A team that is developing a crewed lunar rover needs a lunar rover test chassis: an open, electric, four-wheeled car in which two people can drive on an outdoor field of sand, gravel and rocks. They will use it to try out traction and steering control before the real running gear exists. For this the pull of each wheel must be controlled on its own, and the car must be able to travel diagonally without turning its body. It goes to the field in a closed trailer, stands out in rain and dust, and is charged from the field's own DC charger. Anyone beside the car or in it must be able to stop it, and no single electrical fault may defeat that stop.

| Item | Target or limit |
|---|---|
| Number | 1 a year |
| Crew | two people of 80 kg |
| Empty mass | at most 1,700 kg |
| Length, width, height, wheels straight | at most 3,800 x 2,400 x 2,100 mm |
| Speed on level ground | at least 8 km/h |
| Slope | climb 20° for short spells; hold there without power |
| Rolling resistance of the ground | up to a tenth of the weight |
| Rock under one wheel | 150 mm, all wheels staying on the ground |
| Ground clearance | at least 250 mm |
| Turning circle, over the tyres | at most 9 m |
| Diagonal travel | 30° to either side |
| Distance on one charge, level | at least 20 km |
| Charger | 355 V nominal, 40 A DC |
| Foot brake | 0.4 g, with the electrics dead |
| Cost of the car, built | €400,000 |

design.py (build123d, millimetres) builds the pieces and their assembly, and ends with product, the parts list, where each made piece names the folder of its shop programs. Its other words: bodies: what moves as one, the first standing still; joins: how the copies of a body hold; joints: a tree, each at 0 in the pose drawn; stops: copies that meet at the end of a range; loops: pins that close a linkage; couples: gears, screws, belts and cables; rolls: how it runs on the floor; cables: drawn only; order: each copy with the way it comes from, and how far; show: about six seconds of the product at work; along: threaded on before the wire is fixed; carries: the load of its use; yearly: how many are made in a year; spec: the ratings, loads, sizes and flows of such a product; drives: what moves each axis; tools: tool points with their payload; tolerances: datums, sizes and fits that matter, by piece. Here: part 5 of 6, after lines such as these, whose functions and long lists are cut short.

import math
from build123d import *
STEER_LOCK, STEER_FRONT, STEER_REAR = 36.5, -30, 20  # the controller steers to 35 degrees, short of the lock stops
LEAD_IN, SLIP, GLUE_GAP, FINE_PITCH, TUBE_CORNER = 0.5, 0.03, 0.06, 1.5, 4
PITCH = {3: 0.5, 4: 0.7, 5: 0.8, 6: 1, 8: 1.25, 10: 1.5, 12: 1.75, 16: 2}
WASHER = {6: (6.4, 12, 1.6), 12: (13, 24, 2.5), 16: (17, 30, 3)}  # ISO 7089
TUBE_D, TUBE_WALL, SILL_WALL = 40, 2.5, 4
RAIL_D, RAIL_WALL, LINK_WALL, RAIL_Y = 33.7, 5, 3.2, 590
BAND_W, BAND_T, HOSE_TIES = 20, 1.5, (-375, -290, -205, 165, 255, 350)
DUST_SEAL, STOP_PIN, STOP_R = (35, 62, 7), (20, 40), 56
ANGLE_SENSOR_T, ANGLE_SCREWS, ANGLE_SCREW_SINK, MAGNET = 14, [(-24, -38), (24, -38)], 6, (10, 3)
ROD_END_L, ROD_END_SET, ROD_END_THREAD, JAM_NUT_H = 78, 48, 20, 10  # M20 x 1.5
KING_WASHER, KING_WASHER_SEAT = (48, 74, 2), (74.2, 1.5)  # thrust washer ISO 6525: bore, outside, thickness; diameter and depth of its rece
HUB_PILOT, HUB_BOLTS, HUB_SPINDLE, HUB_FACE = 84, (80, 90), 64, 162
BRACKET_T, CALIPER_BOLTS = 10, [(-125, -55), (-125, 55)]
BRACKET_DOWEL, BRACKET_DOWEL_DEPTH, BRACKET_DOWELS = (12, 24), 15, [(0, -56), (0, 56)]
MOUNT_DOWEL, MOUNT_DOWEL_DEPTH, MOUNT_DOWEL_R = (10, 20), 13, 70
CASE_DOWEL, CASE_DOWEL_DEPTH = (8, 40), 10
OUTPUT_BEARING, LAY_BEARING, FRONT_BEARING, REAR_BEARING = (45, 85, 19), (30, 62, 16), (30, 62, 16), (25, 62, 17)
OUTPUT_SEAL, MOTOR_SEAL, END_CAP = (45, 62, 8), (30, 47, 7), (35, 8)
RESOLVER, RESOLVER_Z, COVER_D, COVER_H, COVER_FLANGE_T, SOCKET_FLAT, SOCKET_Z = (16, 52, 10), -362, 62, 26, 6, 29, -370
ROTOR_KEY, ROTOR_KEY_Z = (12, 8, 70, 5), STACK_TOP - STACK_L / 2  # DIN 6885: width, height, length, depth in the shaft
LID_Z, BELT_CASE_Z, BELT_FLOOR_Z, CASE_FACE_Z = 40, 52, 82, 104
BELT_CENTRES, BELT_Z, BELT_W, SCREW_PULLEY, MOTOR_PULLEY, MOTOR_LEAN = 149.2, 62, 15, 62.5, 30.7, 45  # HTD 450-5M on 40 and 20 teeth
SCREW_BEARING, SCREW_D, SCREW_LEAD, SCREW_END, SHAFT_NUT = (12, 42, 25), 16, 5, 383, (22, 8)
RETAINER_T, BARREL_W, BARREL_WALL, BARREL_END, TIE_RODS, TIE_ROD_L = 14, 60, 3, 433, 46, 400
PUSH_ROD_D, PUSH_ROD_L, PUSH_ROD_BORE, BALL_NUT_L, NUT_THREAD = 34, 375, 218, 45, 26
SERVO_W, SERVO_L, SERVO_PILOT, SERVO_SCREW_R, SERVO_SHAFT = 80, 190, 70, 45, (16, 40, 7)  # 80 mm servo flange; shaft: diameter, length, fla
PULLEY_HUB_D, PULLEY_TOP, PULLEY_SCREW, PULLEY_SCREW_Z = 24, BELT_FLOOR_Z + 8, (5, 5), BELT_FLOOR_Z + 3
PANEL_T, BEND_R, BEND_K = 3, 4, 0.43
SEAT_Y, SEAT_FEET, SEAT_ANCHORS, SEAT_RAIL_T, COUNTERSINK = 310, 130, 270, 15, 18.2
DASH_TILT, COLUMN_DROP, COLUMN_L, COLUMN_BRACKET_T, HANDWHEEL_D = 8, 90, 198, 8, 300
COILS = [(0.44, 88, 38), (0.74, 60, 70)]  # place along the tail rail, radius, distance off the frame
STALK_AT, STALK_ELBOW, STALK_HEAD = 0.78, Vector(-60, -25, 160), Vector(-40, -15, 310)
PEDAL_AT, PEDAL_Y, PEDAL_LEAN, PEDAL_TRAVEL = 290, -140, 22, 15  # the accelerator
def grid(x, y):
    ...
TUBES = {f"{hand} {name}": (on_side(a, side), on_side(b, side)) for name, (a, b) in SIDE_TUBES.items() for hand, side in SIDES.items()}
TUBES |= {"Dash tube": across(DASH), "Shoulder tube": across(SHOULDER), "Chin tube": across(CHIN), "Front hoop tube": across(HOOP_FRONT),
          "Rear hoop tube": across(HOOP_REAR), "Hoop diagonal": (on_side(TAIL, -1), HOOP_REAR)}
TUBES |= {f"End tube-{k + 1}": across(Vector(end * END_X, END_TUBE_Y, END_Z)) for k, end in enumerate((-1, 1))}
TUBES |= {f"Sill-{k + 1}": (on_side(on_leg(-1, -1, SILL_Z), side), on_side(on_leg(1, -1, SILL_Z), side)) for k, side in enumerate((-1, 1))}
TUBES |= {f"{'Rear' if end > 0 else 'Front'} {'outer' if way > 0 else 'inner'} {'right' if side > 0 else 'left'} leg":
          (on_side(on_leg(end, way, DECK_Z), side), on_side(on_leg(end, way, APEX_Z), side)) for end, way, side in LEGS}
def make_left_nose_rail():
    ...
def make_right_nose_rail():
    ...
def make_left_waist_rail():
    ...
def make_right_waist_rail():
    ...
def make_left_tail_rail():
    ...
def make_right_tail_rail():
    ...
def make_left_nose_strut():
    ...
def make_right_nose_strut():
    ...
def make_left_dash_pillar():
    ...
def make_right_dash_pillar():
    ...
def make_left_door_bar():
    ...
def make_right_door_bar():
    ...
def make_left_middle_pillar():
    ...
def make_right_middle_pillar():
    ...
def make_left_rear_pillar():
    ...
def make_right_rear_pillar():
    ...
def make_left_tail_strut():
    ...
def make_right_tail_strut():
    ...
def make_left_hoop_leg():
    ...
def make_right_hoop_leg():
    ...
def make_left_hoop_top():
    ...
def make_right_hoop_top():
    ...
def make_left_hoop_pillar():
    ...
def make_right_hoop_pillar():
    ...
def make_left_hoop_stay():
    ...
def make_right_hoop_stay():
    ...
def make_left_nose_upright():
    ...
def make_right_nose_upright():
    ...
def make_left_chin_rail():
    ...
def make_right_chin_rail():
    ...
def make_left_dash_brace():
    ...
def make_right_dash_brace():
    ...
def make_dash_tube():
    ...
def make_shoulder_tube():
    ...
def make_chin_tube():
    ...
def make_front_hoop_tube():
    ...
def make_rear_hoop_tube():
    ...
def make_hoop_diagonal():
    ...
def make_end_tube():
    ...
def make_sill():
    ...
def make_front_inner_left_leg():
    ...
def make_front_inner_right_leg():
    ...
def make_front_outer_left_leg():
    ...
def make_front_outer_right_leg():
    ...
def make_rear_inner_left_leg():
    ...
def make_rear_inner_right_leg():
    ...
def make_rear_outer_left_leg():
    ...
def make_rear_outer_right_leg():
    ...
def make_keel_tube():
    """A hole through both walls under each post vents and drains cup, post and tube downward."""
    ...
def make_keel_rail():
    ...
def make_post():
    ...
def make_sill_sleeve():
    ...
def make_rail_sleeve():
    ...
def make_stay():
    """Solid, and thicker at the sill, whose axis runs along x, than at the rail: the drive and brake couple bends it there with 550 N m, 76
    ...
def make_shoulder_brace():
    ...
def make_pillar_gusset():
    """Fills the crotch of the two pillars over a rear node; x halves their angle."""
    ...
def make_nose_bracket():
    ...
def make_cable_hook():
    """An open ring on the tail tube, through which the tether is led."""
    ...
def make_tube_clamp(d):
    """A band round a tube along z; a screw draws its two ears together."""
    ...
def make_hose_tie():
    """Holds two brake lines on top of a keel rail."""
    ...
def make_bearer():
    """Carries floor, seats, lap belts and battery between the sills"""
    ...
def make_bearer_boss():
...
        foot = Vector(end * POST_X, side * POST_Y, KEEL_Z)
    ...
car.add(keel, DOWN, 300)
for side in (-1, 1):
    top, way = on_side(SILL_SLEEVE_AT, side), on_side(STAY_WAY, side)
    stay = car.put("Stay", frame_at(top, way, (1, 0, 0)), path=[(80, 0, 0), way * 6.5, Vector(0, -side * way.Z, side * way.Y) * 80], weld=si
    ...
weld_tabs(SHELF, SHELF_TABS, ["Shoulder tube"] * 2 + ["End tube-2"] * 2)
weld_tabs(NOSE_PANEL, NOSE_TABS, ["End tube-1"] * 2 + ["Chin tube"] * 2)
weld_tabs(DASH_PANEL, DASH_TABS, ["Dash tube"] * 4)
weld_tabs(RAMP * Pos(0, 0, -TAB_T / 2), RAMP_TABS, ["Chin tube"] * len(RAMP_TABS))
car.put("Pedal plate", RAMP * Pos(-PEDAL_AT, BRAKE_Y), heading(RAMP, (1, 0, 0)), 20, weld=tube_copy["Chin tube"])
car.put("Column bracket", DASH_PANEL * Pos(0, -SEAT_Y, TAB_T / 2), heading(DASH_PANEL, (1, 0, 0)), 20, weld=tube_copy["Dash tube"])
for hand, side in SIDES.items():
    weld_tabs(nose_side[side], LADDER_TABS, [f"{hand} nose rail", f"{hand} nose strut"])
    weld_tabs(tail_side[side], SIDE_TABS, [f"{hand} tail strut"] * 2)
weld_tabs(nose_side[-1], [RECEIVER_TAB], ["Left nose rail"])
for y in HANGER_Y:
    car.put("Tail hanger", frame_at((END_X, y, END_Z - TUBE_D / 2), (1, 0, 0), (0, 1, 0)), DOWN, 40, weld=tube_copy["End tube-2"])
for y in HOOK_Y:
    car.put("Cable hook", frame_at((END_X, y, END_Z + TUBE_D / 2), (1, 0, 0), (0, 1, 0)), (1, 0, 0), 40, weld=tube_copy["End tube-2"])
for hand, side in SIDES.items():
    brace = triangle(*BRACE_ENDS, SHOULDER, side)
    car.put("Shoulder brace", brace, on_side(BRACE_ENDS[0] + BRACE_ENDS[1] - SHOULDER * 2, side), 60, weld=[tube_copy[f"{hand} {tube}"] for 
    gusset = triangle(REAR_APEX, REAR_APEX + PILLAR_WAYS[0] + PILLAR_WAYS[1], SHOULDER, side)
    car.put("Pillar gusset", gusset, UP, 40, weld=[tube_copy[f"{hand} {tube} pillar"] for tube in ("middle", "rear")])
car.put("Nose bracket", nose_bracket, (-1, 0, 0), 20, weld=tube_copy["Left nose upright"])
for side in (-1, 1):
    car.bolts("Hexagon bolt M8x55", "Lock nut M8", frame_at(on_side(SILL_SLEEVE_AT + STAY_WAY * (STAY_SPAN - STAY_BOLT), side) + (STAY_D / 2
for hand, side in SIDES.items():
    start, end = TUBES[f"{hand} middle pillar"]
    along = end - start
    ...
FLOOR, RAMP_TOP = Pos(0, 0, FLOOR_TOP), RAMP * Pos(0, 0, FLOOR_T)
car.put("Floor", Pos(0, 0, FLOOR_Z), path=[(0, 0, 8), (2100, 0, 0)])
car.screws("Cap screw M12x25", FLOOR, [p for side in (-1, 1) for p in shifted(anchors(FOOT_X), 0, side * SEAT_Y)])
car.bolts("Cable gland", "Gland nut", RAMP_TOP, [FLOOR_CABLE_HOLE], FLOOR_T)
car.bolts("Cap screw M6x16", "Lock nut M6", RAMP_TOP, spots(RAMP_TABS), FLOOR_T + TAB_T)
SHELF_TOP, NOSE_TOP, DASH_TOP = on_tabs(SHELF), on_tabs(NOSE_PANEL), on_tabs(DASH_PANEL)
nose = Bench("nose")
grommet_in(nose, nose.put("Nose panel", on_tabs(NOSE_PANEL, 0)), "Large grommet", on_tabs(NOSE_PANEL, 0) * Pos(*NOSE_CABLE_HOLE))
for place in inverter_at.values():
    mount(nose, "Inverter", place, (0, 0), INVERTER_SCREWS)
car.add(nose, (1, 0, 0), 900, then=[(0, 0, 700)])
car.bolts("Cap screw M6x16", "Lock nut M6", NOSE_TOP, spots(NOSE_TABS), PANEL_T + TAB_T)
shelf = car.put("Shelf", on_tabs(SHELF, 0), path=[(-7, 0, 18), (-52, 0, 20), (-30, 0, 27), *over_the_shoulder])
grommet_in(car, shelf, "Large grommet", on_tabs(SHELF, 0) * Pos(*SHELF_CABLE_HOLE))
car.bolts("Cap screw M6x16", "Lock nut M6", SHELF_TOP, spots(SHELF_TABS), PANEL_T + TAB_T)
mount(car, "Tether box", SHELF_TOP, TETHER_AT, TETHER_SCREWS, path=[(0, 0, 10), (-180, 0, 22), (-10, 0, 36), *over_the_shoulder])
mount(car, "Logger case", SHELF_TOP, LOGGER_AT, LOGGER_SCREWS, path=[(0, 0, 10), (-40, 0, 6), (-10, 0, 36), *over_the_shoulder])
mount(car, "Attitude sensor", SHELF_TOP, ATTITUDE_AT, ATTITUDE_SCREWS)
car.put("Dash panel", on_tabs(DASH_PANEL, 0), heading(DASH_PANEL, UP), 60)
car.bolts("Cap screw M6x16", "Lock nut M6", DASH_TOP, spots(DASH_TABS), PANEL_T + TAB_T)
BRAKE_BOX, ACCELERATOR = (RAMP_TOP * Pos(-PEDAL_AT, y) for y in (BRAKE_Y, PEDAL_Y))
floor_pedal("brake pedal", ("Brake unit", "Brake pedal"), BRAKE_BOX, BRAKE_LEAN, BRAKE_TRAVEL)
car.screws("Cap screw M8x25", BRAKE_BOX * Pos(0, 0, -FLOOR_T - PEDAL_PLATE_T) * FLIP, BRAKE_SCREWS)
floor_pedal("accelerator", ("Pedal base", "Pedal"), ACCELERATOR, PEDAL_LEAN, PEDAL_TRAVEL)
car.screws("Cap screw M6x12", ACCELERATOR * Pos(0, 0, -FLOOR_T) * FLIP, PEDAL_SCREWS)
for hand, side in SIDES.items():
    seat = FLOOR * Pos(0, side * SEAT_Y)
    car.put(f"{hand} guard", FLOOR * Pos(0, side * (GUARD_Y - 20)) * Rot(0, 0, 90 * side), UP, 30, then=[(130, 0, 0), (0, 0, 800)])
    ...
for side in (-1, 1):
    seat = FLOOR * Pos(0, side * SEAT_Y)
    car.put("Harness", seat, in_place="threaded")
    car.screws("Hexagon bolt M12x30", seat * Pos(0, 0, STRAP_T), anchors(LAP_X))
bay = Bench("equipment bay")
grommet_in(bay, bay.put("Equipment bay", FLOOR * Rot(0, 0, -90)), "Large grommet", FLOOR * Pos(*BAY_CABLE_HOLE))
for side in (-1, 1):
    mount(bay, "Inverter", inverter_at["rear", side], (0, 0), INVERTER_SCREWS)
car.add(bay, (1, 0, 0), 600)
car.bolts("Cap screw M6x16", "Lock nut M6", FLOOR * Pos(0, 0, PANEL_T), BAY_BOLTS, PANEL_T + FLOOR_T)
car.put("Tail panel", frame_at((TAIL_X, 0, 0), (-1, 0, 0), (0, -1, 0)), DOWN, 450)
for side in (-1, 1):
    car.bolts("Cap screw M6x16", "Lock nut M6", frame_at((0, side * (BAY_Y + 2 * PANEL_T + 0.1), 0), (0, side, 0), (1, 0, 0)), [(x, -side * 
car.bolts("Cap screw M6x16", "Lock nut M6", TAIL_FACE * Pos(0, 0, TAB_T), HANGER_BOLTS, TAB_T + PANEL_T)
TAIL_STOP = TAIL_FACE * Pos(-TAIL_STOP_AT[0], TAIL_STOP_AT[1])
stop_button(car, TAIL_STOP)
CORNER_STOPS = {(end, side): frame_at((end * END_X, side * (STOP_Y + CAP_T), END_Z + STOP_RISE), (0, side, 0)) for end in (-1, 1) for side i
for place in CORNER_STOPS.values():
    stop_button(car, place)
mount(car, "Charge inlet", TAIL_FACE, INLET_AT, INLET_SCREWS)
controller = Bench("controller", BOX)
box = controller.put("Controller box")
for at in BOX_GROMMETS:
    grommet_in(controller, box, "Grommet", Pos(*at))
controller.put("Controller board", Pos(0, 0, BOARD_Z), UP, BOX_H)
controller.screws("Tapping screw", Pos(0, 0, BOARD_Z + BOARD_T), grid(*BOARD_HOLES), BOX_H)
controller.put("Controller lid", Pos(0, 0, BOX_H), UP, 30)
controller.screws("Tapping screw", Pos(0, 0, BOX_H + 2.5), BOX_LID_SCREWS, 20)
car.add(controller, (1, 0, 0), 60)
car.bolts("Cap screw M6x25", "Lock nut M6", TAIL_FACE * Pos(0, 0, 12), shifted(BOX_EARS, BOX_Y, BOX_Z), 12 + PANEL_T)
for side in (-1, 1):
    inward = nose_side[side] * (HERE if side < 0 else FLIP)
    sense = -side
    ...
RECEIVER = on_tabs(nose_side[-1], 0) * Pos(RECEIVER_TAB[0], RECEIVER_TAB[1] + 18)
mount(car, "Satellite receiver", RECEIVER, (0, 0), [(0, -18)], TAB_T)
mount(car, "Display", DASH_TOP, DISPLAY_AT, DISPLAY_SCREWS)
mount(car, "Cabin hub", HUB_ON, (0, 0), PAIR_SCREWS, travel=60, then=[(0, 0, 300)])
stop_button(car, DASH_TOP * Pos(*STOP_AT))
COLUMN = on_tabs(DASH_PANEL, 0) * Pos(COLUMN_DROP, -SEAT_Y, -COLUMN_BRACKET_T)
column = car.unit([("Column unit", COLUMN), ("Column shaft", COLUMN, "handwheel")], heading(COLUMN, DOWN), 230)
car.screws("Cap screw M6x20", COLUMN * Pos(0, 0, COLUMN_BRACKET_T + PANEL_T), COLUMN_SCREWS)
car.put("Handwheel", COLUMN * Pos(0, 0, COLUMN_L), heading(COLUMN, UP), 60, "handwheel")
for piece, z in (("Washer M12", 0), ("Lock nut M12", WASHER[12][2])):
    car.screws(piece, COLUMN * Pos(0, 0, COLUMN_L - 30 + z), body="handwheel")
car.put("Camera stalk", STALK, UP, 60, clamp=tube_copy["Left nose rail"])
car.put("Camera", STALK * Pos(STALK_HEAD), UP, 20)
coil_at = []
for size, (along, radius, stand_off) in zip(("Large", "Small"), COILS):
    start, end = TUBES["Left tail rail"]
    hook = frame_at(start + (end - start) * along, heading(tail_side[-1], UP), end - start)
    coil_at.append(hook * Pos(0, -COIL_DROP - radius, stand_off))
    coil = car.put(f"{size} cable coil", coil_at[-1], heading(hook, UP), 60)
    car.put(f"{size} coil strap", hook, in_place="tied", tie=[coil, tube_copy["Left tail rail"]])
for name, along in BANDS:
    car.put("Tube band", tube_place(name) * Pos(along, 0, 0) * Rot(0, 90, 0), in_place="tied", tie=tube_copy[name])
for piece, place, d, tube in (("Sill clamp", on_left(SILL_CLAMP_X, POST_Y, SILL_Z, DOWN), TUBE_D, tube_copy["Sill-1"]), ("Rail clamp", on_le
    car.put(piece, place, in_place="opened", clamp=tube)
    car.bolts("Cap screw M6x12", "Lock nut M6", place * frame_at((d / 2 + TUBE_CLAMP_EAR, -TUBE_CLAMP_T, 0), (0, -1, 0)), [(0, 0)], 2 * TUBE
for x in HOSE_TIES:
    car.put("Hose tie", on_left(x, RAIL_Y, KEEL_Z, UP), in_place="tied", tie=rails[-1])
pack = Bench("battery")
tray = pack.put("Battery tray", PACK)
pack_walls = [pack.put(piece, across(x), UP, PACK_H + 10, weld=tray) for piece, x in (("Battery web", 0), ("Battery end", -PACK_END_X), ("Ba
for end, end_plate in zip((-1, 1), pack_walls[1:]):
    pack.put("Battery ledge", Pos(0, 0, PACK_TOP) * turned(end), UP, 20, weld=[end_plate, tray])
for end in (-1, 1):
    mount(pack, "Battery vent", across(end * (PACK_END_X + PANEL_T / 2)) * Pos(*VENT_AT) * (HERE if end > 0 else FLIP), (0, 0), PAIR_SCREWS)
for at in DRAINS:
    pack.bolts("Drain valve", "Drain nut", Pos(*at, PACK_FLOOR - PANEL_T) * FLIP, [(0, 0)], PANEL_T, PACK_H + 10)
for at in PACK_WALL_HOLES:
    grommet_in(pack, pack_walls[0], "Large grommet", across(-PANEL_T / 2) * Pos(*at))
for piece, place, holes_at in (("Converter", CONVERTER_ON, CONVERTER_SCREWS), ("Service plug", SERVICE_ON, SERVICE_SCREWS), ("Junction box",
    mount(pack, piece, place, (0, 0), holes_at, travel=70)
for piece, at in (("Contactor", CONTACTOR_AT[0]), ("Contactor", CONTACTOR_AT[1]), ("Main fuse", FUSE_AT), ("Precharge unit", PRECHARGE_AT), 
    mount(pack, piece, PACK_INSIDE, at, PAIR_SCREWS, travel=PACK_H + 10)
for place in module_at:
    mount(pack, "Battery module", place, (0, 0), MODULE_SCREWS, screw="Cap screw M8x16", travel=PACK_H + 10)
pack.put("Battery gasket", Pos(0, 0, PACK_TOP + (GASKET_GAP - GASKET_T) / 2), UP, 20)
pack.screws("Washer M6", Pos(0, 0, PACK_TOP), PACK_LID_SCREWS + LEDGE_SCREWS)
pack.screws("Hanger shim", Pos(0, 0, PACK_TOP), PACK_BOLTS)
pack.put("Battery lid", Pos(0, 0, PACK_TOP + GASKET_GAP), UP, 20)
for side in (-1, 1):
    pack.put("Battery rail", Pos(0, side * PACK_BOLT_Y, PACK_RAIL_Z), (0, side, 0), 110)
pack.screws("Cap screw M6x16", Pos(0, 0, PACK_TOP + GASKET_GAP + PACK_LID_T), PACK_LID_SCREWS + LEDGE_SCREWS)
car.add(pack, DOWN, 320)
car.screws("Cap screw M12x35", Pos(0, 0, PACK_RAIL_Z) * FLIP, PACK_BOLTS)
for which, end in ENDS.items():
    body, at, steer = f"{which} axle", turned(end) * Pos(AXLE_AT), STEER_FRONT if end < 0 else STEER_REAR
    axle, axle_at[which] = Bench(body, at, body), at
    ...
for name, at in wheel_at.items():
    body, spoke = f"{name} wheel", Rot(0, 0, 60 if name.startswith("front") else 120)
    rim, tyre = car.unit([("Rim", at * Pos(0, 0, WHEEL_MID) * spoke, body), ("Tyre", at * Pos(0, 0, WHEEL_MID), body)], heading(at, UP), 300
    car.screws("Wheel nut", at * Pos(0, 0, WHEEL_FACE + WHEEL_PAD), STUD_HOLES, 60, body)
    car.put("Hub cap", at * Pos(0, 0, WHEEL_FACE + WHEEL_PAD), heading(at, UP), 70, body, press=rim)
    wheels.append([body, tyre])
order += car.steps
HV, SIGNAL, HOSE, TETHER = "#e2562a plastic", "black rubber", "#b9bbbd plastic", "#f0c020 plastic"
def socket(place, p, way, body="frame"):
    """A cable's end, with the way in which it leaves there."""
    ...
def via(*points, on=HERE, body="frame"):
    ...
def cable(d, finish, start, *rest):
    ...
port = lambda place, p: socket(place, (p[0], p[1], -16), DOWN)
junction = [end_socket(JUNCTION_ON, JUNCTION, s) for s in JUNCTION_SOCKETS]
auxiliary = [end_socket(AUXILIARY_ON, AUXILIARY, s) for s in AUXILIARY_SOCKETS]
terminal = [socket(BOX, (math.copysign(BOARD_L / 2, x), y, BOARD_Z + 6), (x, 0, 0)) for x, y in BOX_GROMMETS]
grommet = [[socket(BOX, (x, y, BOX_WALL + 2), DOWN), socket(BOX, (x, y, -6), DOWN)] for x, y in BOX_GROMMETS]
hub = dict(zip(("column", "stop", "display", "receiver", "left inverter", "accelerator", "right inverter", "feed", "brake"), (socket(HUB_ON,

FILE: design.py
# Controller and cabin
cable(6, SIGNAL, terminal[3], grommet[3], via((1040, 60, 760), (850, 300, 700), (440, 500, 670)), auxiliary[4])
cable(6, SIGNAL, terminal[0], grommet[0], via((1040, -290, 760), (850, -300, 700), (440, -495, 665)), junction[5])
tail_stop, dash_stop = socket(TAIL_STOP, (0, 0, -40), DOWN), socket(DASH_TOP * Pos(*STOP_AT), (0, 0, -40), DOWN)
dash_hole = [socket(RAMP_TOP, (*FLOOR_CABLE_HOLE, z), UP) for z in (-14, 24)]
cable(5, SIGNAL, terminal[1], grommet[1], via((1040, -220, 810), (940, -100, 860), (900, 200, 1050)), tail_stop)
cable(5, SIGNAL, tail_stop, via((880, 180, 1080), (620, 20, 880)), via((540, 0, 790), (400, 0, 765), (100, 0, 760), (-180, 0, 762), (-290, -5, 785), (-400, -20, 900), (-450, -90, 1200)), dash_stop)
corner_stop = {at: socket(place, (0, 0, -40), DOWN) for at, place in CORNER_STOPS.items()}
cable(7, SIGNAL, corner_stop[1, 1], via((1040, 430, 1256), (1044, 310, 1235), (1015, 285, 1187), (925, 272, 1170)), tail_stop)
cable(7, SIGNAL, corner_stop[1, -1], via((1036, -430, 1268), (1036, 430, 1270)), corner_stop[1, 1])
cable(7, SIGNAL, corner_stop[-1, -1], via((-940, -520, 1305), (-760, -400, 1315), (-540, -225, 1312)), dash_stop)
cable(7, SIGNAL, corner_stop[-1, -1], corner_stop[-1, 1])
cable(8, SIGNAL, auxiliary[0], via((-200, 500, 620), (-405, 497, 665), (-450, 400, 680), (-460, 90, 690)), dash_hole, via((-450, 60, 1050), (-465, 170, 1200)), hub["feed"])
cable(8, SIGNAL, auxiliary[5], via((425, 510, 640), (500, 340, 675), (590, 90, 680)), [socket(FLOOR, (*BAY_CABLE_HOLE, 0), UP)], via((700, -100, 1100), (960, -140, 1170)),
      [socket(SHELF, (*SHELF_CABLE_HOLE, 0), UP)], socket(SHELF_TOP * Pos(*LOGGER_AT), (LOGGER[0] / 2 - 4, 35, 60), (1, 0, 0)))
cable(6, SIGNAL, socket(SHELF_TOP * Pos(*ATTITUDE_AT), (-30, -ATTITUDE_BOX[1] / 2, 30), (0, -1, 0)), socket(SHELF_TOP * Pos(*LOGGER_AT), (15, LOGGER[1] / 2 - 4, 45), (0, 1, 0)))
cable(6, SIGNAL, socket(SHELF_TOP * Pos(*TETHER_AT), (0, TETHER_BOX[1] / 2, 60), (0, 1, 0)), via((285, 115, 65), on=SHELF_TOP), socket(SHELF_TOP * Pos(*LOGGER_AT), (60, LOGGER[1] / 2 - 4, 80), (0, 1, 0)))
for name, plug, y in (("brake", socket(BRAKE_BOX, BRAKE_SOCKET, (0, 1, 0)), -45), ("accelerator", socket(ACCELERATOR, (0, 30, 8), (0, 1, 0)), -60)):
    cable(4, SIGNAL, plug, via((-PEDAL_AT + 40, y, 14), (-70, y / 2, 45), on=RAMP_TOP), via((-460, 90 + y, 1050), (-450, 200 + y, 1190)), hub[name])
cable(6, SIGNAL, socket(COLUMN, (0, 0, -150), DOWN), via((-540, -200, 1250), (-480, 70, 1268)), hub["column"])
cable(4, SIGNAL, dash_stop, via((-430, 0, 1255)), hub["stop"])
cable(6, SIGNAL, port(DASH_TOP * Pos(*DISPLAY_AT), (0, 0)), via((-395, 80, 1240)), hub["display"])
cable(4, SIGNAL, socket(RECEIVER, (0, 0, 36), UP), via((-540, -400, 1290), (-510, 60, 1282)), hub["receiver"])
large, small = (socket(place, (0, -radius - BUNDLE_R + 1, 0), (way, -0.6, 0)) for place, (_, radius, _), way in zip(coil_at, COILS, (1, -1)))
cable(COIL_WIRE, TETHER, large, via((815, -560, 900), (835, -470, 810), (880, -455, 900)), small)
cable(COIL_WIRE, TETHER, socket(coil_at[1], (20, COILS[1][1] + BUNDLE_R - 4, 0), (0.2, 1, 0)), via((915, -450, 1285), (897, -250, 1318)),
      socket(SHELF_TOP * Pos(*TETHER_AT), (0, -TETHER_BOX[1] / 2, 70), (0, -1, 0)))

# ================================================================ the product

def made(material, finish, *names):
    return {name: {"folder": name.lower().replace(" ", "_"), "material": material, "finish": finish} for name in names}


def bought(what, finish, material, grams=None, **more):
    return {"bought": what, "finish": finish, "material": material, **({"grams": grams} if grams else {}), **more}


def threads(d, z0, z1, at=((0, 0),), male=False, pitch=None):
    return [{"male": male, "d": d, "pitch": pitch or PITCH[d], "from": [*p[:2], z0], "to": [*p[:2], z1]} for p in at]


def box_unit(what, finish, grams, screws, d=6, material="aluminium"):
    return bought(what, finish, material, grams, threads=threads(d, 0, 14, screws))


STEEL, STRONG_STEEL, GEAR_STEEL, SHAFT_STEEL = "mild steel S235", "structural steel S355", "case-hardening steel 16MnCr5", "alloy steel 42CrMo4"  # the last is supplied quenched and tempered
BILLET, SHEET = "aluminium 6061-T6", "aluminium 5052-H32"
WHITE, GREY, DARK, SILVER, ORANGE, BLACK = "white paint", "#8d9094 paint", "#4a4c4f paint", "aluminium", "#e2562a plastic", "#1e1f21 plastic"
BEARINGS = {"Output bearing": "ball bearing 6209 C3", "Layshaft bearing": "cylindrical roller bearing NJ 206 C3", "Front rotor bearing": "ball bearing 6206-2RS C3",
            "Rear rotor bearing": "ball bearing 6305-2RS C3", "Screw bearing": "axial angular contact ball bearing ZKLN 1242-2RS"}
KING_PIVOT = "spherical plain bearing GE 25 UK-2RS, sealed and maintenance-free"
STANDARD = {"Cap screw": "ISO4762", "Countersunk screw": "ISO10642", "Set screw": "ISO4026", "Hexagon bolt": "ISO4017", "Lock nut": "ISO7040", "Washer": "ISO7089"}
CV_SHAFT, WHEEL_SET = "drive shaft with Rzeppa constant-velocity joint and boot, 2500 N m", "five-spoke alloy wheel 20 x 9J with tyre 37 x 12.5 R20, fitted and balanced"
MOTOR, SERVO = "frameless permanent-magnet motor 350 V 5 kW, 68 N m rated, 125 N m peak, with thermistor", "servo motor 48 V 750 W 2.4 N m with drive, safe torque off, absolute encoder and holding brake"
MOTOR_BRAKE, PEDAL_BOX = "spring-applied motor brake 24 V 40 W, 60 N m", "floor pedal box with tandem master cylinder 25.4, reservoir, return spring and pressure sensor 5 V"
# The strut's rod of 20 sweeps 44 cm3 each way; its gas fills 60 cm3 at 54 bar at ride height, where the rate is 9 N/mm.
# It damps with 1.5 kN s/m in bump and 3 in rebound, and with 10 in the cushion over the last 60 of rebound; its valves and the cushion aren't drawn
STRUT = "gas-sprung damper strut, stroke 280, 1.0 kN extended, 1.7 kN at ride height, 6.4 kN closed, with spherical eyes, bump stop, hydraulic rebound cushion and rebound stop"
HUB_UNIT, ROD_END = "wheel hub bearing unit 6 x 139.7, sealed double-row tapered", "rod end M20 x 1.5, bore 16, with high-misalignment ball"
COLUMN_UNIT, PEDAL_UNIT = "steer-by-wire column 12 V with angle sensor and friction brake", "floor pedal with return spring and twin position sensor 5 V"

pieces = {
    **made(STRONG_STEEL, WHITE, *sorted({piece_of(name) for name in TUBES}), "Node plate", "Strut hanger", "Bearer", "Bearer boss", "Tab", "Column bracket",
           "Pedal plate", "Shoulder brace", "Pillar gusset", "Stop arm"),
    **made(STEEL, WHITE, "Tube cap", "Tail hanger", "Cable hook", "Nose bracket"),
    **made(STRONG_STEEL, "#b4b7ba paint", "Keel tube", "Keel rail", "Post", "Cup", "Keel lug", "Upper fork", "Handle", "Sill sleeve", "Rail sleeve", "Stay", "Stay cheek"),
    **made(STEEL, "#b4b7ba paint", "Keel cap", "Handle cap", "Handle clamp", "Clamp cap"),
    **made(STRONG_STEEL, GREY, "Cage side", "Inner cage side", "Cage deck", "Bulkhead", "Cage tip", "Axle tube", "Yoke", "Pivot shelf", "Pivot post", "Axle lug", "Deck lug", "Strut lug",
           "Lower link", "Upper link", "Link insert", "Steering arm"),
    **made(STRONG_STEEL, DARK, "Knuckle", "Caliper bracket"),
    **made(SHAFT_STEEL, "zinc steel", "Lower king pin", "Upper king pin", "Arm post"),
    **made(SHAFT_STEEL, "steel", "Rotor shaft"),
    **made("steel C45", "chrome", "Push rod"),
    **made(STEEL, "zinc steel", "End washer", "Actuator eye", "Battery rail"),
    **made("acetal (POM)", "white plastic", "Guide shoe"),
    **made(GEAR_STEEL, "steel", "Motor pinion", "Lay wheel", "Layshaft", "Output gear"),
    **made(BILLET, SILVER, "Output case", "Gear web", "Input case", "Resolver cover", "Belt case", "Belt lid", "Bearing retainer", "Barrel", "Rod gland", "Seat rail"),
    **made("aluminium A356", SILVER, "Motor housing"),
    **made(SHEET, SILVER, "Floor", "Left guard", "Right guard", "Equipment bay", "Tail panel", "Shelf", "Dash panel", "Ladder", "Side panel"),
    **made(SHEET, "#2a2b2d paint", "Nose panel", "Battery tray", "Battery end", "Battery web", "Battery ledge", "Battery lid"),
    **made("foam", "black rubber", "Battery gasket"),
    **made("PA12", "#a9abad paint", "Controller box"), **made("PA12", WHITE, "Controller lid"), **made("FR4", "green plastic", "Controller board"),
    **made(BILLET, SILVER, "Magnet holder"),
    **made("stainless spring steel 301", "stainless steel", "Thrust plate"),
    **{name: {"bought": f"{STANDARD[name.rpartition(' ')[0]]} {name.rpartition(' ')[2]}"} for name in places if name.rpartition(" ")[0] in STANDARD},

    **{f"Hexagon bolt M{d}x{length}": bought(f"hexagon bolt {standard} M{d} x {length}, class 10.9, with plain shank", "zinc steel", "steel", threads=threads(d, thread - length, -length, male=True))
       for standard, d, length, thread in (*(("EN 14399-4", d, PIVOT_BOLT_L[d], HV_THREAD[d]) for d in HV_HEAD), ("ISO 4014", 16, 160, 44))},
    **{f"Lock nut M{d}": bought(f"lock nut ISO 7040 M{d}, class 10", "zinc steel", "steel", threads=threads(d, 0, LOCK_NUT[d][0])) for d in HV_HEAD},
    **{f"{kind} {ring} ring": bought(what, "steel", "steel") for kind, what in BEARINGS.items() for ring in ("inner", "outer")},
    "King ball": bought(KING_PIVOT, "chrome", "steel"), "King race": bought(KING_PIVOT, "steel", "steel"),
    "Thrust washer": bought("thrust washer ISO 6525 48 x 74 x 2, PTFE and bronze on a steel back, maintenance-free", "bronze", "steel"),
    "Thin nut M20": {"bought": "ISO4035 M20x1.5"}, "Arm dowel": {"bought": "ISO2338 10x30"},
    **{name: {"bought": f"ISO2338 {d}x{length}"} for name, (d, length) in (("Dowel", CASE_DOWEL), ("Mount dowel", MOUNT_DOWEL), ("Bracket dowel", BRACKET_DOWEL), ("Stop pin", STOP_PIN))},
    "Arm washer": bought("hardened washer DIN 6340 17 x 45 x 6", "blackened steel", "steel"), "Hanger shim": bought("shim washer DIN 988 13 x 19 x 1.6", "zinc steel", "steel"),
    "Tie rod": {"bought": f"ROD M6x{TIE_ROD_L}"}, "Tapping screw": {"bought": "TAPPING 2.9x9.5"},
    "Rotor key": bought("parallel key DIN 6885 A 12 x 8 x 70", "steel", "steel"), "Sealing cap": bought("sealing end cap VK 35 x 8", "black rubber", "rubber NBR"),
    "Shaft nut": bought("precision lock nut ZM 12, M12 x 1", "blackened steel", "steel", threads=threads(12, 0, SHAFT_NUT[1], pitch=1)),
    "Rod end": bought(ROD_END, "zinc steel", "steel", threads=threads(ROD_END_THREAD, 30, ROD_END_L, male=True, pitch=FINE_PITCH)), "Rod end ball": bought(ROD_END, "chrome", "steel"),
    "Strut body": bought(STRUT, WHITE, "steel"), "Strut rod": bought(STRUT, "chrome", "steel"), "Strut ball": bought(STRUT, "chrome", "steel"),
    "Bump stop": bought(STRUT, "black rubber", "rubber PU"), "Rebound stop": bought(STRUT, "black rubber", "rubber PU"),
    "Hub housing": bought(HUB_UNIT, "blackened steel", "steel", threads=threads(12, HUB_FLANGE, HUB_FLANGE + 14, grid(*HUB_BOLTS))),
    "Hub": bought(HUB_UNIT, "blackened steel", "steel", threads=threads(12, STUD_END, HUB_FACE + 12, STUD_HOLES, True, 1.5)),
    "Hub nut": bought("flanged hub nut M24 x 1.5, self-locking", "zinc steel", "steel", threads=threads(24, 0, 20, pitch=FINE_PITCH)),
    "Brake disc": bought("ventilated brake disc 320 x 28", "#55565a paint", "cast iron"),
    "Caliper": bought("four-piston brake caliper with pads", "#b8391c paint", "aluminium", 4500, threads=threads(12, HUB_FLANGE, HUB_FLANGE + 20, CALIPER_BOLTS)),
    "CV bell": bought(CV_SHAFT, "blackened steel", "steel", threads=threads(24, HUB_FACE + 24, HUB_FACE - 2, male=True, pitch=FINE_PITCH)),
    "Half shaft": bought(CV_SHAFT, "blackened steel", "steel"), "CV boot": bought(CV_SHAFT, "black rubber", "rubber CR"),
    "Rim": bought(WHEEL_SET, "chrome", "aluminium", 17000), "Tyre": bought(WHEEL_SET, "#3c3b3a rubber", "rubber NR", 38000),
    "Hub cap": bought("wheel centre cap 106", "#3a3b3e plastic", "ABS"),
    "Wheel nut": bought("wheel nut M12 x 1.5, closed", "blackened steel", "steel", threads=threads(12, 0, 22, pitch=FINE_PITCH)),
    "Stator": bought(MOTOR, "copper", "electrical steel", 15000), "Rotor": bought(MOTOR, "steel", "electrical steel", 9000),
    "Motor brake": bought(MOTOR_BRAKE, "blackened steel", "steel", 3000, threads=threads(6, 0, 12, MOTOR_BRAKE_SCREWS)), "Brake hub": bought(MOTOR_BRAKE, "steel", "steel"),
    "Wave spring": bought("wave washer 52 x 61 x 0.6 for bearing preload, free height 4.5, 300 N at 2.5", "blackened steel", "spring steel", flexible=True),
    "Angle sensor": bought("magnetic absolute angle sensor 5 V, sealed, with lead and keyed plug", BLACK, "PBT-GF30", threads=threads(5, 0, -ANGLE_SENSOR_T, ANGLE_SCREWS)),
    "Sensor magnet": bought("disc magnet 10 x 3, magnetised across", "nickel", "steel"),
    "Dust seal": bought("radial shaft seal 35 x 62 x 7 with dust lip", "black rubber", "rubber NBR"),
    "Resolver stator": bought("frameless resolver size 21", "copper", "electrical steel"), "Resolver rotor": bought("frameless resolver size 21", "steel", "electrical steel"),
    "Output seal": bought("radial shaft seal 45 x 62 x 8", "black rubber", "rubber NBR"), "Motor seal": bought("radial shaft seal 30 x 47 x 7", "black rubber", "rubber NBR"),
    "Motor plug": bought("keyed hybrid motor plug and socket, three poles 600 V 60 A, earth and four auxiliary poles, right-angled", ORANGE, "PBT-GF30 V0"),
    "Signal socket": bought("keyed socket M12, 8 poles", "nickel", "brass", threads=threads(12, -5, 0, male=True, pitch=FINE_PITCH)),
    "Oil plug": bought("oil plug M12 x 1.5 with sealing ring", "zinc steel", "steel", threads=threads(12, -12, 0, male=True, pitch=FINE_PITCH)),
    "Breather": bought("gearbox breather M12 x 1.5 with filter", "brass", "brass", threads=threads(12, -12, 0, male=True, pitch=FINE_PITCH)),
    "Ball screw": bought("ball screw 16 x 5 with nut, end machined", "steel", "steel", threads=threads(12, SCREW_TAIL, BELT_Z + 2, male=True, pitch=1)),
    "Ball nut": bought("ball screw 16 x 5 with nut, end machined", "steel", "steel", threads=threads(NUT_THREAD, 12, 0, male=True, pitch=FINE_PITCH)),
    "Screw pulley": bought("toothed pulley HTD 40-5M-15", SILVER, "aluminium"),
    "Motor pulley": bought("toothed pulley HTD 20-5M-15, flanged, finish-bored and tapped", "steel", "steel", threads=[
        {"male": False, "d": PULLEY_SCREW[0], "pitch": PITCH[PULLEY_SCREW[0]], "from": [PULLEY_HUB_D / 2, 0, PULLEY_SCREW_Z], "to": [SERVO_SHAFT[2], 0, PULLEY_SCREW_Z]}]),
    "Belt": bought("toothed belt HTD 450-5M-15", "black rubber", "rubber CR"),
    "Servo motor": bought(SERVO, "#1e1f21 paint", "aluminium", 3900, threads=threads(6, 0, 10, SERVO_SCREWS)), "Servo shaft": bought(SERVO, "steel", "steel"),
    "Eye bush": bought("bronze bush 22 x 28 x 22", "bronze", "sintered bronze"), "Rod bush": bought("bronze bush 34 x 40 x 34", "bronze", "sintered bronze"),
    "Wiper": bought("rod wiper seal 34 x 44 x 6", "black rubber", "rubber NBR"),
    "Battery module": box_unit("lithium-ion battery module 44.4 V 50 Ah with cell protection and thermistors", BLACK, 21000, MODULE_SCREWS, 8),
    "Contactor": box_unit("DC contactor 450 V 150 A, coil 12 V 0.5 A", BLACK, 450, PAIR_SCREWS, material="PA6-GF30 V0"),
    "Precharge unit": box_unit("precharge relay 450 V 20 A, coil 12 V 0.2 A, with resistor 100 ohm 50 W", BLACK, 300, PAIR_SCREWS, material="PA6-GF30 V0"),
    "Battery vent": box_unit("battery pack vent with breathing membrane, bursting at 0.1 bar", BLACK, 80, PAIR_SCREWS, material="PA6-GF30 V0"),
    "Drain valve": bought("one-way enclosure drain M12 x 1.5 with sealing ring", BLACK, "PA6", threads=threads(12, -13, 0, male=True, pitch=FINE_PITCH)),
    "Drain nut": bought("slotted lock nut M12 x 1.5", BLACK, "PA6", threads=threads(12, 0, SHAFT_NUT[1], pitch=FINE_PITCH)),
    "Charge inlet": box_unit("keyed DC charging inlet 450 V 40 A with pilot contact and cap", "#d8341e plastic", 350, INLET_SCREWS, material="PBT-GF30 V0"),
    "Main fuse": box_unit("fuse 500 V DC 150 A in its holder", "white plastic", 400, PAIR_SCREWS, material="PBT-GF30 V0"),
    "Cell monitor": box_unit("battery management and protection unit 12 V, with insulation monitor", SILVER, 700, PAIR_SCREWS),
    "Converter": box_unit("DC-DC converter 350 V to 48 V 2 kW, isolated", WHITE, 2200, CONVERTER_SCREWS),
    "Service plug": box_unit("manual service disconnect 600 V 200 A", ORANGE, 600, SERVICE_SCREWS, material="PBT-GF30 V0"),
    "Junction box": box_unit("high-voltage junction box 450 V 150 A with six fuses and a charging relay", "#1e1f21 paint", 4500, JUNCTION_SCREWS),
    "Auxiliary battery": box_unit("auxiliary battery 48 V 12 Ah with protection, thermistor, main switch, 12 V 500 W converter, fuse box and CAN hub", "#1e1f21 paint", 6500, AUXILIARY_SCREWS),
    "Inverter": box_unit("motor inverter 350 V, 25 A rated, 50 A peak, with resolver input, CAN, safe torque off and a brake output of 24 V 2 A fed from its DC link", SILVER, 6500, INVERTER_SCREWS),
    "Logger case": box_unit("data logger 12 V 40 W in a rugged case", "#3a3c3e plastic", 12000, LOGGER_SCREWS, material="PP"),
    "Tether box": box_unit("tether interface 12 V 5 W", "#e8b31c plastic", 900, TETHER_SCREWS, material="ABS"),
    "Attitude sensor": box_unit("inertial attitude sensor 12 V 8 W", "#45474a paint", 2000, ATTITUDE_SCREWS),
    "Satellite receiver": box_unit("satellite receiver 12 V 2 W", "white plastic", 250, [(0, -18)], material="ASA"),
    "Display": box_unit("display 7 inch 12 V 8 W", BLACK, 600, DISPLAY_SCREWS, material="PC-ABS"),
    "Cabin hub": box_unit("fused 12 V and CAN distribution box with nine keyed sockets", BLACK, 400, PAIR_SCREWS, material="PBT-GF30"),
    "Brake unit": box_unit(PEDAL_BOX, SILVER, 2400, BRAKE_SCREWS, 8), "Brake pedal": bought(PEDAL_BOX, "blackened steel", "steel"),
    "Pedal base": box_unit(PEDAL_UNIT, BLACK, 400, PEDAL_SCREWS, material="PA6-GF30"), "Pedal": bought(PEDAL_UNIT, SILVER, "aluminium"),
    "Column unit": bought(COLUMN_UNIT, SILVER, "aluminium", 3000, threads=threads(6, 0, -14, COLUMN_SCREWS)),
    "Column shaft": bought(COLUMN_UNIT, "steel", "steel", threads=threads(12, COLUMN_L - 10, COLUMN_L - 31, male=True)),
    "Handwheel": bought("steering wheel 300", BLACK, "aluminium", 1300),
    "Stop button": bought("emergency stop button 22 mm, 24 V 6 A, two normally closed contacts", "#d8341e plastic", "PA6", threads=threads(22, -12, 0, male=True, pitch=1)),
    "Button nut": bought("ring nut M22 x 1", BLACK, "PA6", threads=threads(22, 0, 5, pitch=1)),
    "Seat": bought("bucket seat, composite shell with foam and cloth", "#242426 plastic", "PP-GF30", 14000, threads=threads(8, SEAT_RAIL_T, SEAT_RAIL_T + 22, SEAT_SCREWS)),
    "Harness": bought("four-point harness", "#35569f plastic", "fabric", 1200),
    "Camera stalk": bought("articulated camera arm with tube clamp", "#1e1f21 paint", "aluminium", threads=threads(6, STALK_HEAD.Z + 7, STALK_HEAD.Z, [tuple(STALK_HEAD)], True)),
    "Camera": bought("camera 5 V 3 W with its own cell", BLACK, "PC", 150, threads=threads(6, 0, 9)),
    "Large cable coil": bought("tether cable 10 mm, 4 m, coiled", "#f0c020 plastic", "PVC"), "Small cable coil": bought("tether cable 10 mm, 2.5 m, coiled", "#f0c020 plastic", "PVC"),
    "Large coil strap": bought("webbing strap 8 x 280", BLACK, "fabric"), "Small coil strap": bought("webbing strap 8 x 320", BLACK, "fabric"),
    "Tube band": bought("hook-and-loop strap 20 x 160", BLACK, "fabric"), "Hose tie": bought("cable tie 5 x 200", "white plastic", "PA6"),
    "Sill clamp": bought("band clip 40, band 24 x 0.6", "zinc steel", "spring steel", flexible=True),
    "Rail clamp": bought("band clip 34, band 24 x 0.6", "zinc steel", "spring steel", flexible=True),
    "Hose clip": bought("stand-off clip for hose 6 and screw M10", "zinc steel", "steel"),
    "Grommet": bought("cable grommet 14 x 6", "black rubber", "rubber EPDM"), "Large grommet": bought("cable grommet 28 x 20 for sheet 3", "black rubber", "rubber EPDM"),
    "Cable gland": bought("cable gland M16 x 1.5 for cable 8", BLACK, "PA6", threads=threads(16, -12, 0, male=True, pitch=FINE_PITCH)),
    "Gland nut": bought("gland lock nut M16 x 1.5", BLACK, "PA6", threads=threads(16, 0, 8, pitch=FINE_PITCH)),
}
pieces["Belt case"]["threads"] = threads(6, CASE_FACE_Z, CASE_FACE_Z - 14, diamond(TIE_RODS))


def copies(name, piece):
    return [piece.moved(place) for place in places[name]]


def steering(front, rear):
    """Both axles' wheels at these angles from straight ahead, to the left."""
    return {f"{which} {hand} steer": angle - drawn for which, angle, drawn in (("front", front, STEER_FRONT), ("rear", rear, STEER_REAR)) for hand in ("left", "right")}


def struts(*travel):
    return dict(zip((f"{which} {hand} strut" for which in ENDS for hand in ("left", "right")), travel))


if __name__ == "__main__":
    assembly = Compound(children=[
        *copies("Sill", make_sill()),  # Sill
        *copies("Sill sleeve", make_sill_sleeve()),  # Sill sleeve
        *copies("Bearer", make_bearer()),  # Bearer
        *copies("Bearer boss", make_bearer_boss()),  # Bearer boss
        *copies("Front inner right leg", make_front_inner_right_leg()),  # Front inner right leg
        *copies("Front inner left leg", make_front_inner_left_leg()),  # Front inner left leg
        *copies("Rear inner right leg", make_rear_inner_right_leg()),  # Rear inner right leg
        *copies("Rear inner left leg", make_rear_inner_left_leg()),  # Rear inner left leg
        *copies("Front outer right leg", make_front_outer_right_leg()),  # Front outer right leg
        *copies("Front outer left leg", make_front_outer_left_leg()),  # Front outer left leg
        *copies("Rear outer right leg", make_rear_outer_right_leg()),  # Rear outer right leg
        *copies("Rear outer left leg", make_rear_outer_left_leg()),  # Rear outer left leg
        *copies("Right chin rail", make_right_chin_rail()),  # Right chin rail
        *copies("Left chin rail", make_left_chin_rail()),  # Left chin rail
        *copies("Chin tube", make_chin_tube()),  # Chin tube
        *copies("Right tail strut", make_right_tail_strut()),  # Right tail strut
        *copies("Left tail strut", make_left_tail_strut()),  # Left tail strut
        *copies("Right nose strut", make_right_nose_strut()),  # Right nose strut
        *copies("Left nose strut", make_left_nose_strut()),  # Left nose strut
        *copies("Right nose upright", make_right_nose_upright()),  # Right nose upright
        *copies("Left nose upright", make_left_nose_upright()),  # Left nose upright
        *copies("Right rear pillar", make_right_rear_pillar()),  # Right rear pillar
        *copies("Left rear pillar", make_left_rear_pillar()),  # Left rear pillar
        *copies("Right middle pillar", make_right_middle_pillar()),  # Right middle pillar
        *copies("Right door bar", make_right_door_bar()),  # Right door bar
        *copies("Left middle pillar", make_left_middle_pillar()),  # Left middle pillar
        *copies("Left door bar", make_left_door_bar()),  # Left door bar
        *copies("Right dash pillar", make_right_dash_pillar()),  # Right dash pillar
        *copies("Left dash pillar", make_left_dash_pillar()),  # Left dash pillar
        *copies("End tube", make_end_tube()),  # End tube
        *copies("Right tail rail", make_right_tail_rail()),  # Right tail rail
        *copies("Left tail rail", make_left_tail_rail()),  # Left tail rail
        *copies("Shoulder tube", make_shoulder_tube()),  # Shoulder tube
        *copies("Right dash brace", make_right_dash_brace()),  # Right dash brace
        *copies("Left dash brace", make_left_dash_brace()),  # Left dash brace
        *copies("Right nose rail", make_right_nose_rail()),  # Right nose rail
        *copies("Left nose rail", make_left_nose_rail()),  # Left nose rail
        *copies("Right waist rail", make_right_waist_rail()),  # Right waist rail
        *copies("Dash tube", make_dash_tube()),  # Dash tube
        *copies("Left waist rail", make_left_waist_rail()),  # Left waist rail
        *copies("Hoop diagonal", make_hoop_diagonal()),  # Hoop diagonal
        *copies("Right hoop stay", make_right_hoop_stay()),  # Right hoop stay
        *copies("Left hoop stay", make_left_hoop_stay()),  # Left hoop stay
        *copies("Right hoop pillar", make_right_hoop_pillar()),  # Right hoop pillar
        *copies("Left hoop pillar", make_left_hoop_pillar()),  # Left hoop pillar
        *copies("Right hoop leg", make_right_hoop_leg()),  # Right hoop leg
        *copies("Left hoop leg", make_left_hoop_leg()),  # Left hoop leg
        *copies("Rear hoop tube", make_rear_hoop_tube()),  # Rear hoop tube
        *copies("Right hoop top", make_right_hoop_top()),  # Right hoop top
        *copies("Left hoop top", make_left_hoop_top()),  # Left hoop top
        *copies("Front hoop tube", make_front_hoop_tube()),  # Front hoop tube
        *copies("Keel tube", make_keel_tube()),  # Keel tube
        *copies("Keel rail", make_keel_rail()),  # Keel rail
        *copies("Rail sleeve", make_rail_sleeve()),  # Rail sleeve
        *copies("Keel cap", make_keel_cap()),  # Keel cap
        *copies("Keel lug", make_keel_lug()),  # Keel lug
        *copies("Post", make_post()),  # Post
        *copies("Cup", make_cup()),  # Cup
        *copies("Node plate", make_node_plate()),  # Node plate
        *copies("Upper fork", make_upper_fork()),  # Upper fork
        *copies("Stay", make_stay()),  # Stay
        *copies("Stay cheek", make_stay_cheek()),  # Stay cheek
        *copies("Stop arm", make_stop_arm()),  # Stop arm
        *copies("Tube cap", make_tube_cap()),  # Tube cap
        *copies("Strut hanger", make_strut_hanger()),  # Strut hanger
        *copies("Tab", make_tab()),  # Tab
        *copies("Column bracket", make_column_bracket()),  # Column bracket
        *copies("Tail hanger", make_tail_hanger()),  # Tail hanger
        *copies("Pedal plate", make_pedal_plate()),  # Pedal plate
        *copies("Cable hook", make_cable_hook()),  # Cable hook
        *copies("Shoulder brace", make_shoulder_brace()),  # Shoulder brace
        *copies("Pillar gusset", make_pillar_gusset()),  # Pillar gusset
        *copies("Nose bracket", make_nose_bracket()),  # Nose bracket
        *copies("Handle clamp", make_handle_clamp()),  # Handle clamp
        *copies("Handle", make_handle()),  # Handle
        *copies("Handle cap", make_handle_cap()),  # Handle cap
        *copies("Clamp cap", make_clamp_cap()),  # Clamp cap

        *copies("Floor", make_floor()),  # Floor
        *copies("Nose panel", make_nose_panel()),  # Nose panel
        *copies("Shelf", make_shelf()),  # Shelf
        *copies("Dash panel", make_dash_panel()),  # Dash panel
        *copies("Left guard", make_left_guard()),  # Left guard
        *copies("Seat rail", make_seat_rail()),  # Seat rail
        *copies("Right guard", make_right_guard()),  # Right guard
        *copies("Equipment bay", make_equipment_bay()),  # Equipment bay
        *copies("Tail panel", make_tail_panel()),  # Tail panel
        *copies("Controller box", make_controller_box()),  # Controller box
        *copies("Controller board", make_controller_board()),  # Controller board
        *copies("Controller lid", make_controller_lid()),  # Controller lid
        *copies("Ladder", make_ladder()),  # Ladder
        *copies("Side panel", make_side_panel()),  # Side panel
        *copies("Battery tray", make_battery_tray()),  # Battery tray
        *copies("Battery web", make_battery_web()),  # Battery web
        *copies("Battery end", make_battery_end()),  # Battery end
        *copies("Battery ledge", make_battery_ledge()),  # Battery ledge
        *copies("Battery gasket", make_battery_gasket()),  # Battery gasket
        *copies("Battery lid", make_battery_lid()),  # Battery lid
        *copies("Battery rail", make_battery_rail()),  # Battery rail
        *copies("Cage deck", make_cage_deck()),  # Cage deck
        *copies("Cage side", make_cage_side()),  # Cage side
        *copies("Inner cage side", make_inner_cage_side()),  # Inner cage side
        *copies("Bulkhead", make_bulkhead()),  # Bulkhead
        *copies("Axle tube", make_axle_tube()),  # Axle tube
        *copies("Axle lug", make_axle_lug()),  # Axle lug
        *copies("Strut lug", make_strut_lug()),  # Strut lug
        *copies("Cage tip", make_cage_tip()),  # Cage tip
        *copies("Yoke", make_yoke()),  # Yoke
        *copies("Pivot shelf", make_pivot_shelf()),  # Pivot shelf
        *copies("Pivot post", make_pivot_post()),  # Pivot post
        *copies("Deck lug", make_deck_lug()),  # Deck lug
        *copies("Output case", make_output_case()),  # Output case
        *copies("Output gear", make_output_gear()),  # Output gear
        *copies("Layshaft", make_layshaft()),  # Layshaft
        *copies("Gear web", make_gear_web()),  # Gear web
        *copies("Lay wheel", make_lay_wheel()),  # Lay wheel
        *copies("End washer", make_end_washer()),  # End washer
        *copies("Rotor shaft", make_rotor_shaft()),  # Rotor shaft
        *copies("Input case", make_input_case()),  # Input case
        *copies("Motor pinion", make_motor_pinion()),  # Motor pinion
        *copies("Motor housing", make_motor_housing()),  # Motor housing
        *copies("Resolver cover", make_resolver_cover()),  # Resolver cover
        *copies("Knuckle", make_knuckle()),  # Knuckle
        *copies("Thrust plate", make_thrust_plate()),  # Thrust plate
        *copies("Caliper bracket", make_caliper_bracket()),  # Caliper bracket
        *copies("Lower king pin", make_lower_king_pin()),  # Lower king pin
        *copies("Steering arm", make_steering_arm()),  # Steering arm
        *copies("Upper king pin", make_upper_king_pin()),  # Upper king pin
        *copies("Magnet holder", make_magnet_holder()),  # Magnet holder
        *copies("Arm post", make_arm_post()),  # Arm post
        *copies("Belt case", make_belt_case()),  # Belt case
        *copies("Bearing retainer", make_bearing_retainer()),  # Bearing retainer
        *copies("Belt lid", make_belt_lid()),  # Belt lid
        *copies("Actuator eye", make_actuator_eye()),  # Actuator eye
        *copies("Push rod", make_push_rod()),  # Push rod
        *copies("Guide shoe", make_guide_shoe()),  # Guide shoe
        *copies("Barrel", make_barrel()),  # Barrel
        *copies("Rod gland", make_rod_gland()),  # Rod gland
        *copies("Upper link", make_upper_link()),  # Upper link
        *copies("Link insert", make_link_insert()),  # Link insert
        *copies("Lower link", make_lower_link()),  # Lower link
        *copies("Hexagon bolt M8x55", make_hex_bolt(8, 55)),  # Hexagon bolt M8x55
        *copies("Lock nut M8", make_lock_nut(8)),  # Lock nut M8
        *copies("Cap screw M8x50", make_cap_screw(8, 50)),  # Cap screw M8x50
        *copies("Cap screw M12x25", make_cap_screw(12, 25)),  # Cap screw M12x25
        *copies("Cable gland", make_cable_gland()),  # Cable gland
        *copies("Gland nut", make_thin_nut(16)),  # Gland nut
        *copies("Cap screw M6x16", make_cap_screw(6, 16)),  # Cap screw M6x16
        *copies("Lock nut M6", make_lock_nut(6)),  # Lock nut M6
        *copies("Large grommet", make_grommet(CABLE_HOLE, PANEL_T, CABLE_BORE)),  # Large grommet
        *copies("Inverter", make_inverter()),  # Inverter
        *copies("Cap screw M6x12", make_cap_screw(6, 12)),  # Cap screw M6x12
        *copies("Logger case", make_logger_case()),  # Logger case
        *copies("Tether box", make_tether_box()),  # Tether box
        *copies("Attitude sensor", make_attitude_sensor()),  # Attitude sensor
        *copies("Brake unit", make_brake_unit()),  # Brake unit
        *copies("Brake pedal", make_brake_pedal()),  # Brake pedal
        *copies("Cap screw M8x25", make_cap_screw(8, 25)),  # Cap screw M8x25
        *copies("Pedal base", make_pedal_base()),  # Pedal base
        *copies("Pedal", make_pedal()),  # Pedal
        *copies("Seat", make_seat()),  # Seat
        *copies("Countersunk screw M8x30", make_countersunk_screw(8, 30)),  # Countersunk screw M8x30
        *copies("Harness", make_harness()),  # Harness
        *copies("Hexagon bolt M12x30", make_hex_bolt(12, 30)),  # Hexagon bolt M12x30
        *copies("Stop button", make_stop_button()),  # Stop button
        *copies("Button nut", make_ring(22, 29, 5)),  # Button nut
        *copies("Grommet", make_grommet(*BOX_GROMMET)),  # Grommet
        *copies("Tapping screw", make_tapping_screw()),  # Tapping screw
        *copies("Cap screw M6x25", make_cap_screw(6, 25)),  # Cap screw M6x25
        *copies("Satellite receiver", make_satellite_receiver()),  # Satellite receiver
        *copies("Display", make_display()),  # Display
        *copies("Cabin hub", make_cabin_hub()),  # Cabin hub
        *copies("Charge inlet", make_charge_inlet()),  # Charge inlet
        *copies("Column unit", make_column_unit()),  # Column unit
        *copies("Column shaft", make_column_shaft()),  # Column shaft
        *copies("Cap screw M6x20", make_cap_screw(6, 20)),  # Cap screw M6x20
        *copies("Handwheel", make_handwheel()),  # Handwheel
        *copies("Washer M12", make_washer(*WASHER[12])),  # Washer M12
        *copies("Lock nut M12", make_lock_nut(12)),  # Lock nut M12
        *copies("Camera stalk", make_camera_stalk()),  # Camera stalk
        *copies("Camera", make_camera()),  # Camera
        *copies("Large cable coil", make_coil(COILS[0][1])),  # Large cable coil
        *copies("Large coil strap", make_coil_strap(COILS[0][2])),  # Large coil strap
        *copies("Small cable coil", make_coil(COILS[1][1])),  # Small cable coil
        *copies("Small coil strap", make_coil_strap(COILS[1][2])),  # Small coil strap
        *copies("Tube band", make_ring(TUBE_D, TUBE_D + 2 * BAND_T, BAND_W)),  # Tube band
        *copies("Sill clamp", make_tube_clamp(TUBE_D)),  # Sill clamp
        *copies("Rail clamp", make_tube_clamp(RAIL_D)),  # Rail clamp
        *copies("Hose tie", make_hose_tie()),  # Hose tie
        *copies("Converter", make_converter()),  # Converter
        *copies("Service plug", make_service_plug()),  # Service plug
        *copies("Junction box", make_junction_box()),  # Junction box
        *copies("Auxiliary battery", make_auxiliary_battery()),  # Auxiliary battery
        *copies("Contactor", make_contactor()),  # Contactor
        *copies("Main fuse", make_main_fuse()),  # Main fuse
        *copies("Precharge unit", make_precharge_unit()),  # Precharge unit
        *copies("Battery vent", make_battery_vent()),  # Battery vent
        *copies("Drain valve", make_drain_valve()),  # Drain valve
        *copies("Drain nut", make_shaft_nut()),  # Drain nut
        *copies("Washer M6", make_washer(*WASHER[6])),  # Washer M6
        *copies("Hanger shim", make_washer(*PACK_SHIM)),  # Hanger shim
        *copies("Cell monitor", make_cell_monitor()),  # Cell monitor
        *copies("Battery module", make_battery_module()),  # Battery module
        *copies("Cap screw M8x16", make_cap_screw(8, 16)),  # Cap screw M8x16
        *copies("Cap screw M12x35", make_cap_screw(12, 35)),  # Cap screw M12x35
        *copies("Output seal", make_ring(*OUTPUT_SEAL)),  # Output seal
        *copies("Output bearing inner ring", make_inner_ring(*OUTPUT_BEARING)),  # Output bearing inner ring
        *copies("Output bearing outer ring", make_outer_ring(*OUTPUT_BEARING)),  # Output bearing outer ring
        *copies("Layshaft bearing inner ring", make_inner_ring(*LAY_BEARING)),  # Layshaft bearing inner ring
        *copies("Layshaft bearing outer ring", make_outer_ring(*LAY_BEARING)),  # Layshaft bearing outer ring
        *copies("Dowel", make_pin(CASE_DOWEL[0], 0, CASE_DOWEL[1])),  # Dowel
        *copies("Mount dowel", make_pin(MOUNT_DOWEL[0], 0, MOUNT_DOWEL[1])),  # Mount dowel
        *copies("Sealing cap", make_sealing_cap()),  # Sealing cap
        *copies("Rotor key", make_key(ROTOR_KEY)),  # Rotor key
        *copies("Rotor", make_rotor()),  # Rotor
        *copies("Front rotor bearing inner ring", make_inner_ring(*FRONT_BEARING)),  # Front rotor bearing inner ring
        *copies("Front rotor bearing outer ring", make_outer_ring(*FRONT_BEARING)),  # Front rotor bearing outer ring
        *copies("Rear rotor bearing inner ring", make_inner_ring(*REAR_BEARING)),  # Rear rotor bearing inner ring
        *copies("Rear rotor bearing outer ring", make_outer_ring(*REAR_BEARING)),  # Rear rotor bearing outer ring
        *copies("Motor seal", make_ring(*MOTOR_SEAL)),  # Motor seal
        *copies("Stator", make_stator()),  # Stator
        *copies("Cap screw M8x20", make_cap_screw(8, 20)),  # Cap screw M8x20
        *copies("Motor brake", make_motor_brake()),  # Motor brake
        *copies("Brake hub", make_brake_hub()),  # Brake hub
        *copies("Cap screw M6x30", make_cap_screw(6, 30)),  # Cap screw M6x30
        *copies("Wave spring", make_wave_spring()),  # Wave spring
        *copies("Resolver rotor", make_ring(RESOLVER[0], 32, RESOLVER[2])),  # Resolver rotor
        *copies("Resolver stator", make_ring(33, *RESOLVER[1:])),  # Resolver stator
        *copies("Cap screw M5x16", make_cap_screw(5, 16)),  # Cap screw M5x16
        *copies("Signal socket", make_signal_socket()),  # Signal socket
        *copies("Motor plug", make_motor_plug()),  # Motor plug
        *copies("Oil plug", make_oil_plug()),  # Oil plug
        *copies("Breather", make_breather()),  # Breather
        *copies("Cap screw M8x90", make_cap_screw(8, 90)),  # Cap screw M8x90
        *copies("King ball", make_king_ball()),  # King ball
        *copies("King race", make_king_race()),  # King race
        *copies("Thrust washer", make_washer(*KING_WASHER)),  # Thrust washer
        *copies("Dust seal", make_ring(*DUST_SEAL)),  # Dust seal
